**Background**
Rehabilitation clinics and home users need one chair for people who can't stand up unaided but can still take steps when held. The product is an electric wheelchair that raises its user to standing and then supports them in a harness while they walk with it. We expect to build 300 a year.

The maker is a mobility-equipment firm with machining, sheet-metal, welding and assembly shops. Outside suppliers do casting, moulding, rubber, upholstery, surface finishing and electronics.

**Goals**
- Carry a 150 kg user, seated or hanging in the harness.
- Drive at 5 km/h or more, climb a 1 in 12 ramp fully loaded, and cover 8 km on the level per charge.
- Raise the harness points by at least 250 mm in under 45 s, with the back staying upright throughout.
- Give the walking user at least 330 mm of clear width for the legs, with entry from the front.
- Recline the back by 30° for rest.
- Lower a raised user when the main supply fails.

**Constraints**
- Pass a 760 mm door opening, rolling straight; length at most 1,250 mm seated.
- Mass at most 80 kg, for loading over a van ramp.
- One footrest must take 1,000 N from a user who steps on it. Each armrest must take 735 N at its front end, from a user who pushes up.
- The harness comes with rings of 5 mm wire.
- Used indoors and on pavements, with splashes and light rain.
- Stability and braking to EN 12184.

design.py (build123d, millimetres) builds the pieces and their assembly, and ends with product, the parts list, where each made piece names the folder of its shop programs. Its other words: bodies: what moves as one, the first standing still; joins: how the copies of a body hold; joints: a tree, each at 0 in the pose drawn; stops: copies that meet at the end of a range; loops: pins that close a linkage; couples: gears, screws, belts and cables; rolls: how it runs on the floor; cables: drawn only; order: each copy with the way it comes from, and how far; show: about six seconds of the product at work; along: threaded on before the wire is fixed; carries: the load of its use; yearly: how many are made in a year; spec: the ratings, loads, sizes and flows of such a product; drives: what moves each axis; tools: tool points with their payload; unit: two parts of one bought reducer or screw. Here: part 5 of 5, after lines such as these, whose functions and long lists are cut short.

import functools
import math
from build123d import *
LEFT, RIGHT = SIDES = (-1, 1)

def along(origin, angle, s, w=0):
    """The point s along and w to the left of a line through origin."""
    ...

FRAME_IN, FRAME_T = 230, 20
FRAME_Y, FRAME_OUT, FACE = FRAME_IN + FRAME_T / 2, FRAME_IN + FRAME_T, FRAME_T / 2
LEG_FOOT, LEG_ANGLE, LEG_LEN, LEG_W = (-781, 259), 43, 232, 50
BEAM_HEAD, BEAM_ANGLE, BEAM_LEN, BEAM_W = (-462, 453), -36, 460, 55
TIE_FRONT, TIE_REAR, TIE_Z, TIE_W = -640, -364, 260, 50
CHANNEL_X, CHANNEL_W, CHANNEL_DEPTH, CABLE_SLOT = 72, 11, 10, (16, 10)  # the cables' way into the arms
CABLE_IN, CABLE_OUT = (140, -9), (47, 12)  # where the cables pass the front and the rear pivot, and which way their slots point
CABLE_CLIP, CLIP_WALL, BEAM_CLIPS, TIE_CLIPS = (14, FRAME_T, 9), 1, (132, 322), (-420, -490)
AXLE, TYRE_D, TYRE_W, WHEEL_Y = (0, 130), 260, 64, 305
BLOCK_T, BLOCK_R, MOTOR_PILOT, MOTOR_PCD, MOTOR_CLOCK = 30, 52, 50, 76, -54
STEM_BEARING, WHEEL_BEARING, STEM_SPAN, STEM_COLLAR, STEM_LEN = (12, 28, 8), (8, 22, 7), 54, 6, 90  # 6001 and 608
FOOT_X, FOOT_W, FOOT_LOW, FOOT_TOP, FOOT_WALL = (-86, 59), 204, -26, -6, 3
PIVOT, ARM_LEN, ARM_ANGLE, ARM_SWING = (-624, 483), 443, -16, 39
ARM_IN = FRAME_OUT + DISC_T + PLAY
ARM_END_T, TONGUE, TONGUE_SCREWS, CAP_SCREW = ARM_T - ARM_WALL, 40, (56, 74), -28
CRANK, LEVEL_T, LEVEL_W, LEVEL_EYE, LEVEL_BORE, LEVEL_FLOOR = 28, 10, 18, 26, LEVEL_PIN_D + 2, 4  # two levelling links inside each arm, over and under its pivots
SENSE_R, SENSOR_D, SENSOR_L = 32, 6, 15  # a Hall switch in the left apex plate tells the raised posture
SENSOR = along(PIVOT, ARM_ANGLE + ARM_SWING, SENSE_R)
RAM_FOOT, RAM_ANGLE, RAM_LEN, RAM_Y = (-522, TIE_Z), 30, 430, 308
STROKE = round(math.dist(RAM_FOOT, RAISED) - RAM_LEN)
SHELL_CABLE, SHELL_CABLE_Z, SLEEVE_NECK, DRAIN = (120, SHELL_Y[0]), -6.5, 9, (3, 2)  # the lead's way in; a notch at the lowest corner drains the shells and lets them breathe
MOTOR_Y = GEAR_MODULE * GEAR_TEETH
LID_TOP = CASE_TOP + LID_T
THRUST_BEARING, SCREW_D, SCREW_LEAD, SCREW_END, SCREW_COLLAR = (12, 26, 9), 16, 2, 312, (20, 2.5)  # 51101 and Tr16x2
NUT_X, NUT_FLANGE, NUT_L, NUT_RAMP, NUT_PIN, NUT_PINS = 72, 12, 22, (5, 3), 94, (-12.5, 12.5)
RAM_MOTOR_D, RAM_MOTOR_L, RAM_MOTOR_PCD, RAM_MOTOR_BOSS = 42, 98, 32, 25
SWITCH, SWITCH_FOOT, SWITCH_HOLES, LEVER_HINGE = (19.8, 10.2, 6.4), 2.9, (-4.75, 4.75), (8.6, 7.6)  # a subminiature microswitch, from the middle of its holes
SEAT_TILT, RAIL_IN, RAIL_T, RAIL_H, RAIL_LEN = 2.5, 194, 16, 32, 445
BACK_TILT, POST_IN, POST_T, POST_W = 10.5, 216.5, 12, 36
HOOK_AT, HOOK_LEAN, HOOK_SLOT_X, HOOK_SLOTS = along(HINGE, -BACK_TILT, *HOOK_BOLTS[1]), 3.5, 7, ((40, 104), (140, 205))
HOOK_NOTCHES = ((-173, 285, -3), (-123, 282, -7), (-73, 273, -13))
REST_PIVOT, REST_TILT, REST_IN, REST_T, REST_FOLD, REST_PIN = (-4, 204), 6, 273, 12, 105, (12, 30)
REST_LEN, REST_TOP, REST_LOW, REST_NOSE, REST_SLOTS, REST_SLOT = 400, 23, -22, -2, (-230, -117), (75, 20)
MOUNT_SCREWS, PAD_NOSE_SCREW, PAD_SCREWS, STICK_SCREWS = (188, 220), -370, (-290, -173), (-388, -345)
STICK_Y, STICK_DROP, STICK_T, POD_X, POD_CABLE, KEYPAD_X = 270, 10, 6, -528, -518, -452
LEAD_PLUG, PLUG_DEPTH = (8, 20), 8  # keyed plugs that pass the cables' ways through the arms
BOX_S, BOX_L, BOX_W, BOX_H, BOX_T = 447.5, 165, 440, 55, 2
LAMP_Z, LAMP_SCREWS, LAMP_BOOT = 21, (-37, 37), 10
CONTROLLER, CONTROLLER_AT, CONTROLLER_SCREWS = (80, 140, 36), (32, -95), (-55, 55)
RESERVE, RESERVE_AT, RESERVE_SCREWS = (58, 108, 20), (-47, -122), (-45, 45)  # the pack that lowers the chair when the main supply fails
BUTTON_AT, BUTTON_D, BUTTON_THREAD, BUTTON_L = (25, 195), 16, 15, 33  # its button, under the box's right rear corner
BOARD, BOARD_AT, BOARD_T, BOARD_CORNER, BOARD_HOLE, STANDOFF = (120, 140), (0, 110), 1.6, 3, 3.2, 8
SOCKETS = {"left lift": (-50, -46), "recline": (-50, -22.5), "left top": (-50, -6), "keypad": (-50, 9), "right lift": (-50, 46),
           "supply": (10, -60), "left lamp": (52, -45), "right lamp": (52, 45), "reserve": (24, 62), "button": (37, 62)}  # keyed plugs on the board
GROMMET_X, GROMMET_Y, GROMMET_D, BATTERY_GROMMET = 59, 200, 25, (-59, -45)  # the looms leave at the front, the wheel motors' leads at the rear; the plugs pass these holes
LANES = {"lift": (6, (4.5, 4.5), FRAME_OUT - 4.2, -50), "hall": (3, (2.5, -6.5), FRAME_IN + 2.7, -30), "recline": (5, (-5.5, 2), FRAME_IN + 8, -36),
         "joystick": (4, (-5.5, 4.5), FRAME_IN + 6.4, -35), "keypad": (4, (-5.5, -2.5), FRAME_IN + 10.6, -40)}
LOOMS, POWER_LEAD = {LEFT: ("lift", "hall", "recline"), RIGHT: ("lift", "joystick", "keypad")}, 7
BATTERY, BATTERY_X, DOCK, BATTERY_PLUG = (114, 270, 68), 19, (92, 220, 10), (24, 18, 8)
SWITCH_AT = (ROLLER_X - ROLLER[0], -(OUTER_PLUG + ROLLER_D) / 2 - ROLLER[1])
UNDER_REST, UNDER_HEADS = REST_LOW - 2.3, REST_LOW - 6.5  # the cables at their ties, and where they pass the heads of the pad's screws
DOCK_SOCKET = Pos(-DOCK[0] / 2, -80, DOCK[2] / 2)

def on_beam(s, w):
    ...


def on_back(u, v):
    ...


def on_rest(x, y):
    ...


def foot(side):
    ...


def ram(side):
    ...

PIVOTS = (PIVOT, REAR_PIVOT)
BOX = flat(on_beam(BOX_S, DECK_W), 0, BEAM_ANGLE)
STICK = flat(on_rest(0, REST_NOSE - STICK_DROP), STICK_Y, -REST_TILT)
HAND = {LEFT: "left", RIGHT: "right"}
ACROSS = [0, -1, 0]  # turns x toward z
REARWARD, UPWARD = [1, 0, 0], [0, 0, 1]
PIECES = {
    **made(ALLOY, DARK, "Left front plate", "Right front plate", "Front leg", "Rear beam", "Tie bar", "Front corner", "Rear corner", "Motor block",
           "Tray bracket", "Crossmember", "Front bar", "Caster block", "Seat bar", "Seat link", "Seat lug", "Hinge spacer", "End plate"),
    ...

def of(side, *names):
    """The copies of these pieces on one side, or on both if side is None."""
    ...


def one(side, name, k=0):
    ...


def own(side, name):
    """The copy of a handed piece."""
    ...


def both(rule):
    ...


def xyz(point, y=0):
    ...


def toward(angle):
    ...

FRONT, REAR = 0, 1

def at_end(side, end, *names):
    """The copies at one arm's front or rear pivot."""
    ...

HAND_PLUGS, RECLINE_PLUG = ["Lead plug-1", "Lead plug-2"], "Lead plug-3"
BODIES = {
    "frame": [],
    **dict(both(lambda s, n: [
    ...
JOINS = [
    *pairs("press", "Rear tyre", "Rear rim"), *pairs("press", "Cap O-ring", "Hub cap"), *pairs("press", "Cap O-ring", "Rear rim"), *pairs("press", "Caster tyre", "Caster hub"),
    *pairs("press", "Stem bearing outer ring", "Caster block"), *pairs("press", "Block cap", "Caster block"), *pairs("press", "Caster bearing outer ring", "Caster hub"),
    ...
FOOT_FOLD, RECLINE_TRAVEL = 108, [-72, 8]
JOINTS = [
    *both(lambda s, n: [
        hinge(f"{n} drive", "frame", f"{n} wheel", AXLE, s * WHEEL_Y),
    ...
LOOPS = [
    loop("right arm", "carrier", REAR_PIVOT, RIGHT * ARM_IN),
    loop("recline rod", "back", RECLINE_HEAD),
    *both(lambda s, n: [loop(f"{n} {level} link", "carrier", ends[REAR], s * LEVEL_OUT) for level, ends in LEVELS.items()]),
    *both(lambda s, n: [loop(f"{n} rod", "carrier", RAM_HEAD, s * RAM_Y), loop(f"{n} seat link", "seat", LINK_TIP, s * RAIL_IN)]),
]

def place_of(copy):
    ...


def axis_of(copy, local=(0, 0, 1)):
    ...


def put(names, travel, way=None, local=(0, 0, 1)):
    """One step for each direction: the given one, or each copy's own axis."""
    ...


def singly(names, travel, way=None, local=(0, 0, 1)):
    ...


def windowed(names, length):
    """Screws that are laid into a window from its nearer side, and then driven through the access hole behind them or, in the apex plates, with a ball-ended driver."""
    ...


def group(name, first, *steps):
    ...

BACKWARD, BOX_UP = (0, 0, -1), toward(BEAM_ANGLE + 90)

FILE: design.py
def side_steps(s, n):
    """What is built aside for one side of the chair."""
    out, into, up_screw = [0, s, 0], [0, -s, 0], toward(RAM_ANGLE)
    down_screw, front_end = toward(RAM_ANGLE + 180), toward(ARM_ANGLE + 180)
    rings = lambda name, k, way: put([one(s, f"{name} bearing {r} ring", k) for r in ("inner", "outer")], 45, way)
    sensing = lambda name, *way: put(f"{name}-1", *way) if s == LEFT else []
    thrust = lambda k: put([one(s, f"Thrust bearing {name}", k) for name in ("race", "washer")], 45)
    return [
        group(f"{n} caster wheel", one(s, "Caster hub"), put(one(s, "Caster tyre"), 60, out), rings("Caster", 0, [0, 1, 0]), put(one(s, "Hub spacer"), 50, ACROSS), rings("Caster", 1, ACROSS)),
        group(f"{n} foot hinge", one(s, "Foot hinge"), put(one(s, "Foot dowel"), 12, out), put(own(s, "footplate"), 60, axis_of(own(s, "footplate"))),
              put(of(s, "Foot washer"), 30, axis_of(own(s, "footplate"))), put(one(s, "Foot pin"), 90)),
        group(f"{n} caster block", one(s, "Caster block"), rings("Stem", 0, BACKWARD), put(one(s, "Stem spacer"), 70), rings("Stem", 1, UPWARD), put(one(s, "Reflector"), 10, toward(180)),
              put(of(s, "Block dowel"), 15)),
        group(f"{n} tie bar", one(s, "Tie bar"), put(of(s, "Tie dowel"), 12), put(one(s, "Front corner"), 12, toward(180)), put(one(s, "Rear corner"), 12, REARWARD), windowed(of(s, "Tie screw"), 16.5)),
        group(f"{n} beam", one(s, "Rear beam"), put(of(s, "Beam dowel", "Lug dowel", "Bracket dowel"), 15), put(one(s, "Motor block"), 12, toward(BEAM_ANGLE)), windowed(of(s, "Beam foot screw"), 30.5)),
        group(f"{n} side frame", one(s, "Front leg"), put(of(s, "Leg dowel"), 12),
              put(own(s, "front plate"), 12, toward(LEG_ANGLE + 180)), put(own(s, "apex plate"), 12, toward(LEG_ANGLE)), windowed(of(s, "Leg screw"), 25.5),
              put(f"@{n} tie bar", 12, toward(LEG_ANGLE - 90)), put(f"@{n} beam", 12, toward(BEAM_ANGLE)), windowed(of(s, "Beam screw"), 25.5), windowed(of(s, "Corner screw"), 16.5),
              put(one(s, "Anti-tip stub"), 140, REARWARD), put(one(s, "Stub pin"), 35),
              put(one(s, "Anti-tip roller"), 20, out), put(one(s, "Roller pin"), 60), put(one(s, "Roller nut"), 15), sensing("Hall switch", 25),
              put(one(s, "Tray bracket"), 20, into), put(of(s, "Bracket screw"), 30),
              put(of(s, "Cable clip", "Tie bar clip"), 10), put(at_end(s, FRONT, "Level pin"), 20),
              put(f"@{n} caster block", 20, out), put(of(s, "Block screw"), 40),
              put(one(s, "Ram foot pin"), 20), put(one(s, "Foot pin screw"), 25), put(one(s, "Thrust disc"), 25, out),
              put(of(s, "Gearmotor case", "Gearmotor brake", "Brake lever", "Gearmotor shaft"), 120, into), put(of(s, "Gearmotor screw"), 50)),
        group(f"{n} hub cap", one(s, "Hub cap"), put(one(s, "Cap O-ring"), 20, into)),
        group(f"{n} wheel", one(s, "Rear rim"), put(one(s, "Rear tyre"), 70, into), put(one(s, "Tyre ring"), 10, into), put(of(s, "Ring screw"), 16)),
        group(f"{n} arm", one(s, "Arm tube"), put(of(s, "Level link"), ARM_LEN, front_end), put(of(s, "Level bush"), 12), put(of(s, "Arm end"), 100, local=(-1, 0, 0)),
              put(of(s, "Tongue screw"), 15), put(of(s, "Arm bush"), 25), sensing("Magnet", 6, into)),
        group(f"{n} carrier plate", own(s, "carrier plate"), put(one(s, "Ram head pin"), 20), put(one(s, "Head pin screw"), 25), put(at_end(s, REAR, "Level pin"), 20),
              put(one(s, "Thrust disc", REAR), 25, out)),
        group(f"{n} seat link", one(s, "Seat link"), put(of(s, "Link pin"), 20), put(of(s, "Link thrust washer"), 25)),
        group(f"{n} seat lug", one(s, "Seat lug"), put(one(s, "Lug bush"), 25)),
        group(f"{n} rod", one(s, "Inner tube"), put(one(s, "Ram cap"), 30, up_screw), put(of(s, "Cap pin"), 25)),
        group(f"{n} end switch", one(s, "Switch block"), put(one(s, "End switch"), 10), put(of(s, "Switch screw"), 14)),
        group(f"{n} wiper", one(s, "Tube wiper"), put(one(s, "Wiper lip"), 5)),
        group(f"{n} shell base", one(s, "Ram shell base"), put(one(s, "Lead sleeve"), 20, ACROSS), put(one(s, "Shell gasket"), 10), put(one(s, "Eye O-ring"), 35)),
        group(f"{n} ram drive", one(s, "Motor plate"), put(one(s, "Screw bush"), 20), put(of(s, "Ram motor", "Ram motor shaft"), 40, up_screw), put(of(s, "Ram motor screw"), 20),
              thrust(0), put(one(s, "Lead screw"), 60, up_screw), thrust(1), put(one(s, "Gear key"), 10), put(one(s, "Screw gear"), 35, down_screw), put(one(s, "Screw nut"), 20),
              put(one(s, "Spur gear"), 25, down_screw), put(one(s, "Gear pin"), 25), put(one(s, "Gear case"), 40, down_screw), put(of(s, "Case screw"), 40), put(of(s, "Case bush"), 20),
              put(one(s, "Lead nut"), SCREW_END - NUT_X + 5, up_screw), put(one(s, "Stop pin"), 30), put(f"@{n} rod", SCREW_END - NUT_X, up_screw), put(of(s, "Nut pin"), 25),
              put(one(s, "Outer tube"), RAM_LEN, up_screw), put(f"@{n} end switch", 10, toward(RAM_ANGLE - 90)), put(of(s, "Tube screw"), 16), put(f"@{n} wiper", 50, up_screw),
              put(one(s, "Cap bush"), 20), [{"put": of(s, "Mouth tape"), "in_place": "wound"}]),
        group(f"{n} ram", f"@{n} ram drive", put(f"@{n} shell base", 60, [0, 1, 0]), put(one(s, "Eye O-ring", 1), 10), put(one(s, "Ram shell top"), 60), put(of(s, "Shell screw"), 40)),
        group(f"{n} pad", one(s, "Pad plate"), put(of(s, "Pad nut"), 5), put(one(s, "Armrest pad"), 10)),
        group(f"{n} armrest", one(s, "Armrest beam"), put(one(s, "Armrest bush"), 15), put(f"@{n} pad", 10, UPWARD), put(of(s, "Pad screw", "Pad nose screw"), 55),
              *([put(of(None, "Bracket spacer"), 12, local=BACKWARD), put("Joystick bracket-1", 10, local=BACKWARD), put(of(None, "Spacer screw"), 28), put(of(None, "Joystick pod", "Joystick"), 10),
                 put("Lift keypad-1", 10), put(of(None, "Pod screw"), 14)] if s == RIGHT else [])),
    ]


def every(*names):
    return of(None, *names)


def cushion_steps(name):
    """The cover is sewn, and the foam goes in through its zip."""
    sides = [step for s in SIDES for step in put(one(s, f"{name} panel"), 10, [0, s, 0])]
    return group(f"{name.lower()} cushion", f"{name} cover-1", sides, put(f"{name} foam-1", 120, local=BACKWARD), put(f"{name} zip-1", 10, local=BACKWARD))


ORDER = [
    *both(side_steps),
    *map(cushion_steps, ("Seat", "Back", "Head")),
    group("crossmember", "Crossmember-1", put(every("Member dowel"), 15)),
    group("seat", "Left seat rail-1", put(every("Seat bar"), 20, [0, 1, 0]), put("Right seat rail-1", 20, [0, 1, 0]), put(every("Rail screw"), 35), put(every("Rail bush", "Nose bush"), 20),
          both(lambda s, n: put(f"@{n} seat link", 25, [0, s, 0]) + put(f"@{n} seat lug", 25, [0, s, 0]) + put(of(s, "Link washer"), 15) + put(of(s, "Link screw"), 25)),
          put("Seat pan-1", 10), put(every("Pan screw"), 14), put(every("Seat tape"), 10)),
    group("recline bar", "Recline bar-1", put(every("Recline dowel"), 15), put("Clevis-2", 10, local=(1, 0, 0)), put(every("Upper clevis screw"), 45)),
    group("back", "Left back post-1", put(every("Back bar"), 20, [0, 1, 0]), put("@recline bar", 20, [0, 1, 0]), put("Right back post-1", 20, [0, 1, 0]), put(every("Post screw", "Recline bar screw"), 30),
          put(every("Post bush"), 15), both(lambda s, n: put(one(s, "End plate"), 10, [0, s, 0]) + put(one(s, "Hook arm"), 20, [0, -s, 0]) + put(own(s, "armrest mount"), 20, [0, s, 0])),
          put("Head bar-1", 40, REARWARD), put(every("End plate screw", "Hook screw", "Head bar screw", "Mount screw"), 45), put(every("Hook keeper"), 15)),
    group("carrier bar", "Carrier bar-1", put("Clevis-1", 10, REARWARD), put(every("Lower clevis screw"), 45)),
    group("box", "Box base-1", put(every("Standoff"), 12, local=BACKWARD), put(every("Grommet", "Left loom grommet", "Right loom grommet"), 8), put("Walking controller-1", 60), put(every("Controller screw"), 12),
          put("Reserve pack-1", 60), put(every("Reserve screw"), 12), put("Lowering button-1", 40), put("Button nut-1", 40),
          both(lambda s, n: put(of(s, "Lamp housing", "Lamp lens"), 10)), put(every("Lamp screw"), 16), put(every("Lamp nut"), 12)),
    group("lid", "Box lid-1", put("Lid gasket-1", 60, local=BACKWARD), put(every("Battery dock", "Battery"), 10), put(every("Dock screw"), 12)),
    {"put": ["@left side frame"]}, *singly(["@crossmember", "Front bar-1"], 20, [0, 1, 0]), *put("@right side frame", 20, [0, 1, 0]), *put(every("Member screw", "Star knob"), 35),
    *both(lambda s, n: [
        *put(f"@{n} wheel", 70, [0, s, 0]), *singly(of(s, "Wheel washer", "Wheel nut"), 30), *put(f"@{n} hub cap", 30, [0, s, 0]),
        *put(one(s, "Stem collar"), 10, local=BACKWARD), *put(one(s, "Caster fork"), 20, BACKWARD), *put(one(s, "Caster stem"), STEM_LEN + 20), *singly(of(s, "Stem nut", "Block cap"), 30),
        *put(f"@{n} caster wheel", 120, toward(-60)), *put(of(s, "Axle spacer"), 40, toward(-60)), *put(one(s, "Caster axle"), 90), *put(one(s, "Axle nut"), 14),
        *put(f"@{n} foot hinge", 12, [0, -s, 0]), *put(one(s, "Foot screw"), 40)]),
    *both(lambda s, n: [
        *put(f"@{n} arm", 25, [0, s, 0]), *put(f"@{n} carrier plate", 80, [0, -s, 0]), *put(of(s, "Level circlip"), 15), *put(of(s, "Arm pin"), 50), *put(of(s, "Arm pin screw"), 30),
        *put(of(s, "Arm cap"), 10), *put(of(s, "Arm cap screw"), 14), *put(one(s, "Apex cover"), 10, [0, -s, 0]), *put(of(s, "Cover screw"), 12)]),
    *put("@carrier bar", 60, REARWARD), *both(lambda s, n: put(one(s, "Carrier guard"), 40, [0, s, 0])), *put(every("Carrier screw"), 50),
    *put("@seat", 200, BOX_UP), *put(every("Lug screw"), 25), *put("@back", 120, toward(60)), *put(every("Hinge spacer"), 50, REARWARD), *put(every("Hinge pin"), 60), *put(every("Hinge screw"), 25),
    *put(every("Recline actuator case", "Recline actuator rod"), 80, REARWARD), *put(every("Clevis pin"), 60), *put(every("Clevis nut"), 15),
    *both(lambda s, n: [*put(f"@{n} ram", 60, [0, s, 0]), *singly(of(s, "Ram washer", "Ram washer screw", "Keeper pin"), 40),
                        *singly(of(s, "Armrest washer", "Armrest thrust washer"), 20), *put(f"@{n} armrest", 20, [0, s, 0]), *put(one(s, "Armrest pin"), 50)]),
    *put(every("Lead plug"), 20),
    {"put": every("Cable tie"), "in_place": "tied"},
    *put("@box", 20, BOX_UP), *put(every("Box screw"), 16), *put("Lift board-1", 30), *put(every("Board screw"), 10),
    *put(every("Box rail"), 20, BOX_UP), *put(every("Box rail screw"), 14), *put("@lid", 70, BOX_UP), *put(every("Lid screw"), 14),
    *put("@seat cushion", 40, toward(180 - SEAT_TILT)), *put("@back cushion", 20, toward(180 - BACK_TILT)), *put("@head cushion", 20, toward(180 + HOOK_LEAN)),
    {"put": every("Back strap", "Head strap"), "in_place": "threaded"}, *put("Battery plug-1", 15, local=(-1, 0, 0)),
]


def cable(d, *corners, finish="black rubber"):
    """Straight runs between (body, point) corners, bent to a little over three diameters."""
    points = [Vector(*p) for _, p in corners]
    ways = [(b - a).normalized() for a, b in zip(points, points[1:])]
    through = [(corners[0][0], points[0], ways[0])]
    for (body, _), p, before, after in zip(corners[1:], points[1:], ways, ways[1:]):
        reach = 3.15 * d * math.tan(math.radians(before.get_angle(after)) / 2)
        through += [(body, p - before * reach, before), (body, p + after * reach, after)]
    through.append((corners[-1][0], points[-1], ways[-1]))
    return {"d": d, "finish": finish, "through": [[body, [round(v, 2) for v in p], [round(v, 4) for v in way]] for body, p, way in through]}


def inside(place, body, *points):
    return [(body, tuple((place * Pos(*p)).position)) for p in points]


def in_box(*points):
    return inside(BOX, "frame", *points)


def from_socket(name, height):
    x, y = along(BOARD_AT, 0, *SOCKETS[name])
    return in_box((x, y, STANDOFF + BOARD_T), (x, y, height))


UNDER_BEAM = -BEAM_W / 2 - CABLE_CLIP[2] / 2


def to_beam(side, lane, height):
    """Out through the front grommet and up the beam's underside to the tie corner."""
    _, (dx, dy), y, w = LANES[lane]
    x = dx - GROMMET_X
    return [*in_box((x, side * (GROMMET_Y + dy), height)), ("frame", xyz(on_beam(BOX_S + x, UNDER_BEAM), side * (GROMMET_Y + dy))),
            ("frame", xyz(on_beam(345 - dy, UNDER_BEAM), side * y)), ("frame", xyz(on_beam(305, UNDER_BEAM), side * y)), ("frame", xyz(on_beam(276, w), side * (FRAME_OUT + 4)))]


def to_apex(side, lane, dx, depth):
    """Past the corner, under the beam's head and up the apex plate's groove."""
    y, w = LANES[lane][2:]
    return [("frame", xyz(on_beam(190, w), side * (FRAME_OUT + 4))), ("frame", xyz(on_beam(160, UNDER_BEAM), side * y)), ("frame", xyz(on_beam(105, UNDER_BEAM), side * y)),
            ("frame", xyz(along(PIVOT, 0, CHANNEL_X + dx, -104 + dx), side * (FRAME_IN + depth)))]


def through_arm(side, dx, depth):
    """From the groove through the front pivot, the arm's upper channel and the rear pivot to the carrier's inner face."""
    y, groove = side * (ARM_IN + ARM_END_T - 2.6), [(CHANNEL_X + dx, CRANK + dx), (33 - dx / 4, CRANK + dx), (11 - dx / 4, 12.7 + dx)]
    front, rear = (along(along(pivot, place, CRANK), 90, dx) for pivot, (place, _) in zip(PIVOTS, (CABLE_IN, CABLE_OUT)))
    return [*[("frame", xyz(p, side * (FRAME_IN + depth))) for p in (*(along(PIVOT, 0, *p) for p in groove), front)], ("frame", xyz(front, y)),
            *[(f"{HAND[side]} arm", xyz(along(PIVOT, ARM_ANGLE, s, 30 + dx), y)) for s in (14, ARM_LEN - 14)], ("carrier", xyz(rear, y)), ("carrier", xyz(rear, side * (FRAME_IN - 11)))]


def hand_cable(start, lane, height, dx, end):
    """Through the right arm, in a loop beside the post and under the armrest to the plug of the joystick or the keypad."""
    y, rest, plug = REST_IN + REST_T / 2 + dx, "right armrest", PLUG_DEPTH - LEAD_PLUG[1]
    loop_beside = [("back", xyz(on_back(u, v), FRAME_Y + k + dx)) for u, v, k in ((36, 132, -3), (-6, 132, 0), (-6, 78, 6), (38, 78, 12))]
    waves = [(x + k, under) for places, under in ((REST_SLOTS, UNDER_REST), (PAD_SCREWS, UNDER_HEADS)) for x in places for k in (-16, 16)]
    return cable(4, *start, *to_beam(RIGHT, lane, height), *to_apex(RIGHT, lane, dx, 7), *through_arm(RIGHT, dx, 7),
                 ("carrier", (-118 - dx, FRAME_IN - 6, 462 + dx)), ("carrier", (-116 - dx, FRAME_IN - 6, 492)), *loop_beside,
                 (rest, xyz(on_rest(12, -44 + dx), y + 14)), (rest, xyz(on_rest(-50, -40 + dx), y + 14)), *[(rest, xyz(on_rest(x, under), y)) for x, under in sorted(waves, reverse=True)],
                 *inside(STICK, rest, (-400, 6 + dx, -26), (end, 0, plug - 16 - dx), (end, 0, plug)))


def lift_cables(s, n):
    """The lift's cable runs along the tie bar and in a wide loop round the actuator's foot pin, which gives it the slack for the actuator's swing."""
    body, motor, (x, y), way_in, gx = f"{n} ram", (LID_TOP + RAM_MOTOR_L - 3, MOTOR_Y - 14), SHELL_CABLE, SHELL_CABLE_Z, GROMMET_X
    over_tie = TIE_Z + TIE_W / 2 + CABLE_CLIP[2] / 2
    return [
        cable(6, *from_socket(f"{n} lift", 30), *to_beam(s, "lift", 30),
              *[("frame", (at, s * across, over_tie)) for at, across in ((-345, FRAME_OUT + 4), (-385, FRAME_Y), (-508, FRAME_Y), (-554, FRAME_OUT + 15))],
              *inside(ram(s), body, (-36, -4, s * 42), (-6, -38, s * 42), (66, y - 9, s * 35), (x - 26, y - 10, way_in), (x - 14, y - 10, way_in))),
        *[cable(1.6, *inside(ram(s), body, (x + k, y + 9, way_in), (x + k, y + 17, way_in), (x + k, y + 17, 23), (x + k + 6, 26, 23), (motor[0] + k / 2, 35, 20), (motor[0] + k / 2, MOTOR_Y - 3, 13)), finish=colour)
          for k, colour in ((-2, "red plastic"), (0, "grey plastic"), (2, "black plastic"))],
        *[cable(1.2, *inside(ram(s), body, (x - 5, y + 5, way_in + z), (SWITCH_AT[0] + 15, y + 4.2, z), (SWITCH_AT[0] + k, y + 4.2, z), (SWITCH_AT[0] + k, SWITCH_AT[1] - SWITCH_FOOT, z)), finish="blue plastic")
          for k, z in ((-8, 0.7), (8, -0.7))],
        cable(POWER_LEAD, *in_box(*([(54, -172, 26)] if s == LEFT else [(54, -18, 22), (54, -6, 22), (gx + 2, 24, 26)]), (gx, s * GROMMET_Y, 26), (gx, s * GROMMET_Y, -30)),
              *[("frame", xyz(along(AXLE, 50, r), s * (FRAME_Y - BLOCK_T / 2 - 128))) for r in (76, 46)]),
        cable(3, *from_socket(f"{n} lamp", 45), *in_box((0, s * 170, 45), (0, s * 198, LAMP_Z), (0, s * (BOX_W / 2 - 2 * BOX_T), LAMP_Z))),
    ]


# Electrics. Rails: 24 V from the 12 Ah pack through its 40 A fuse and a plug, on a 2 x 4 mm2 lead to the walking controller; 24 V 20 A from the controller's
#   switched outlet to the lift board; there, 5 V 0.1 A from a regulator and 24 V 0.1 A for the lamps, each behind a resettable fuse of its own.
#   The joystick's power button is the stop: it opens the controller's main relay, which cuts every drive.
# Wheel motors, 13 A rated and 35 A peak, and their brakes, 0.3 A: the controller's two bridges and brake outputs, 7 mm cables through the rear grommets.
#   The peak flows at a crawl, where the bridges are on for 30% of the time, so that both draw 21 A from the pack; the controller limits that current to 35 A.
# Lift motors, 6 A rated and 9 A peak: relay pairs and MOSFETs on the lift board. Each actuator's 6 mm lead is fixed in its shells and ends in a 10 A plug
#   on the board; it also carries the Hall encoder and the lower end switch. That switch closes 1.5 mm before the seated position. The encoders count from
#   it, with an offset for each side that is taught once, keep both sides level and end both strokes; the stop pins and the current limit back them up.
# Seated means both lower end switches closed, which holds for the first degree of the seat's tilt. The walking controller gives full speed only while its
#   FAST line is closed to ground, which takes both switches and the running board; an open line or a broken lead means a crawl.
# Hall switch at the left apex, on a 3 mm cable: it confirms the raised posture.
# Lowering without the main supply: while the button under the box is held, a relay feeds the lift board from the 1 Ah reserve pack (4 mm cable; the
#   button's is 3 mm), and the board runs both actuators down, level, in about 40 s and on 0.04 Ah. The outlet is open then, so no wheel is driven. The
#   board keeps the reserve charged, and a diode shields it from the main pack if the button is pressed with the chair on. The board measures its supply,
#   and doesn't rise on a main pack under 23 V. A helper unbuckles the harness if an actuator itself has failed.
# Recline actuator, 4 A, and its potentiometer: the board's third channel and an analogue input, a 5 mm cable through the left arm. The board rises only
#   while the potentiometer reads upright (a broken lead reads as a fault), and reclines only while both end switches read seated.
# Joystick (the controller's bus) and keypad (four inputs of the board): 4 mm cables through the right arm and under the right armrest, each to a plug.
# Side lamps, 40 mA each: their own rail, on 3 mm cables.
PACK_X, PACK_Y = BATTERY_X - DOCK[0] / 2 + PLUG_DEPTH - BATTERY_PLUG[0], DOCK_SOCKET.position.Y
CABLES = [
    cable(POWER_LEAD, *in_box((PACK_X, PACK_Y, BOX_H + DOCK[2] / 2), (-95, PACK_Y, BOX_H + DOCK[2] / 2), (-95, PACK_Y, -26), (*BATTERY_GROMMET, -26), (*BATTERY_GROMMET, 27),
                              (-20, 8, 20), (CONTROLLER_AT[0], 8, 22), (CONTROLLER_AT[0], -18, 22)), finish="red plastic"),
    cable(6, *from_socket("supply", 38), *in_box((10, 12, 38), (10, -8, 22), (10, -18, 22))),
    cable(4, *from_socket("reserve", 39), *in_box(*[(*along(RESERVE_AT, 0, 19, 42), z) for z in (39, BOX_T + RESERVE[2])])),
    cable(3, *from_socket("button", 46), *in_box((*BUTTON_AT, 46), (*BUTTON_AT, BUTTON_L))),
    *both(lift_cables),
    cable(3, *from_socket("left top", 42), *to_beam(LEFT, "hall", 42), *to_apex(LEFT, "hall", -3.5, 3.6),
          ("frame", xyz((PIVOT[0] + CHANNEL_X - 3.5, SENSOR[1] - 1), -FRAME_IN - 3.6)), ("frame", xyz(along(SENSOR, 0, SENSOR_D / 2), -FRAME_IN - 7))),
    cable(5, *from_socket("recline", 37), *to_beam(LEFT, "recline", 37), *to_apex(LEFT, "recline", 1, 6), *through_arm(LEFT, 1, 6),
          ("carrier", (-148, 11 - FRAME_IN, 422)), ("carrier", (-148, -110, 422)), *inside(place_of(RECLINE_PLUG), "recline case", (0, 0, 36), (0, 0, LEAD_PLUG[1] - PLUG_DEPTH))),
    hand_cable(in_box((-15, -50, 22), (-30, -50, 22), (-44, -30, 46)), "joystick", 46, 2.2, POD_CABLE),
    hand_cable(from_socket("keypad", 41), "keypad", 41, -2.2, KEYPAD_X),
]

product = {
    "name": "Standing and walking-assist power wheelchair",
    "yearly": 300,
    "pieces": PIECES,
    "bodies": BODIES,
    "joins": JOINS,
    "joints": JOINTS,
    "loops": LOOPS,
    "stops": both(lambda s, n: [
        *[{"joint": f"{n} footplate", "at": a, "between": [own(s, "footplate"), stop]} for a, stop in ((0, "Front bar-1"), (FOOT_FOLD, own(s, "front plate")))],
        *[{"joint": f"{n} armrest", "at": a, "between": [one(s, "Armrest beam"), own(s, "armrest mount")]} for a in (0, REST_FOLD)]]),
    "couples": both(lambda s, n: [
        {"follows": f"{n} screw", "drive": f"{n} lift", "ratio": -360 / SCREW_LEAD, "between": of(s, "Lead screw", "Lead nut"), "unit": True},
        {"follows": f"{n} lift motor", "drive": f"{n} screw", "ratio": -1, "between": of(s, "Spur gear", "Screw gear")}]),
    "drives": [
        *both(lambda s, n: [
            {"joint": f"{n} drive", "by": of(s, "Gearmotor case", "Gearmotor shaft"), "rated": 19, "peak": 50, "speed": 750, "brake": True},
            {"joint": f"{n} lift", "by": of(s, "Ram motor", "Ram motor shaft"), "rated": 4000, "peak": 6000, "speed": 5.3}]),
        {"joint": "recline", "by": every("Recline actuator case", "Recline actuator rod"), "rated": 3500, "peak": 4500, "speed": 4.5}],
    "tools": [{"on": "Hook arm-1", "at": xyz(along(HOOK_AT, 0, *HOOK_NOTCHES[1][:2])), "payload_kg": 150}],  # the harness shares it between both hooks
    "rolls": {"along": [-1, 0, 0], "wheels": both(lambda s, n: [[f"{n} drive", one(s, "Rear tyre")], [f"{n} caster", one(s, "Caster tyre")]])},
    "carries": [{"on": ["Seat cover-1"], "newtons": 1470}, {"on": every("Hook arm"), "newtons": 1470},
                {"on": every("Armrest pad"), "newtons": 1470}, {"on": every("Left footplate", "Right footplate"), "newtons": 1470}],
    "cables": CABLES,
    "order": ORDER,
    "show": [
        {"move": {"roll": 300}, "seconds": 1},
        {"move": {"recline": -40}, "seconds": 0.8},
        {"move": {"recline": 0}, "seconds": 0.8},
        {"move": {"left lift": STROKE, "right lift": STROKE}, "seconds": 2.2},
        {"move": {"roll": 700, "left footplate": FOOT_FOLD, "right footplate": FOOT_FOLD}, "seconds": 1.6},
    ],
    "spec": {"grams": 60000, "volts": 24,
             "loads": [{"on": "Left footplate-1", "newtons": 1000, "at": list((foot(LEFT) * Pos(sum(FOOT_X) / 2, 100, FOOT_TOP)).position)}]},  # a user who steps on one plate
}
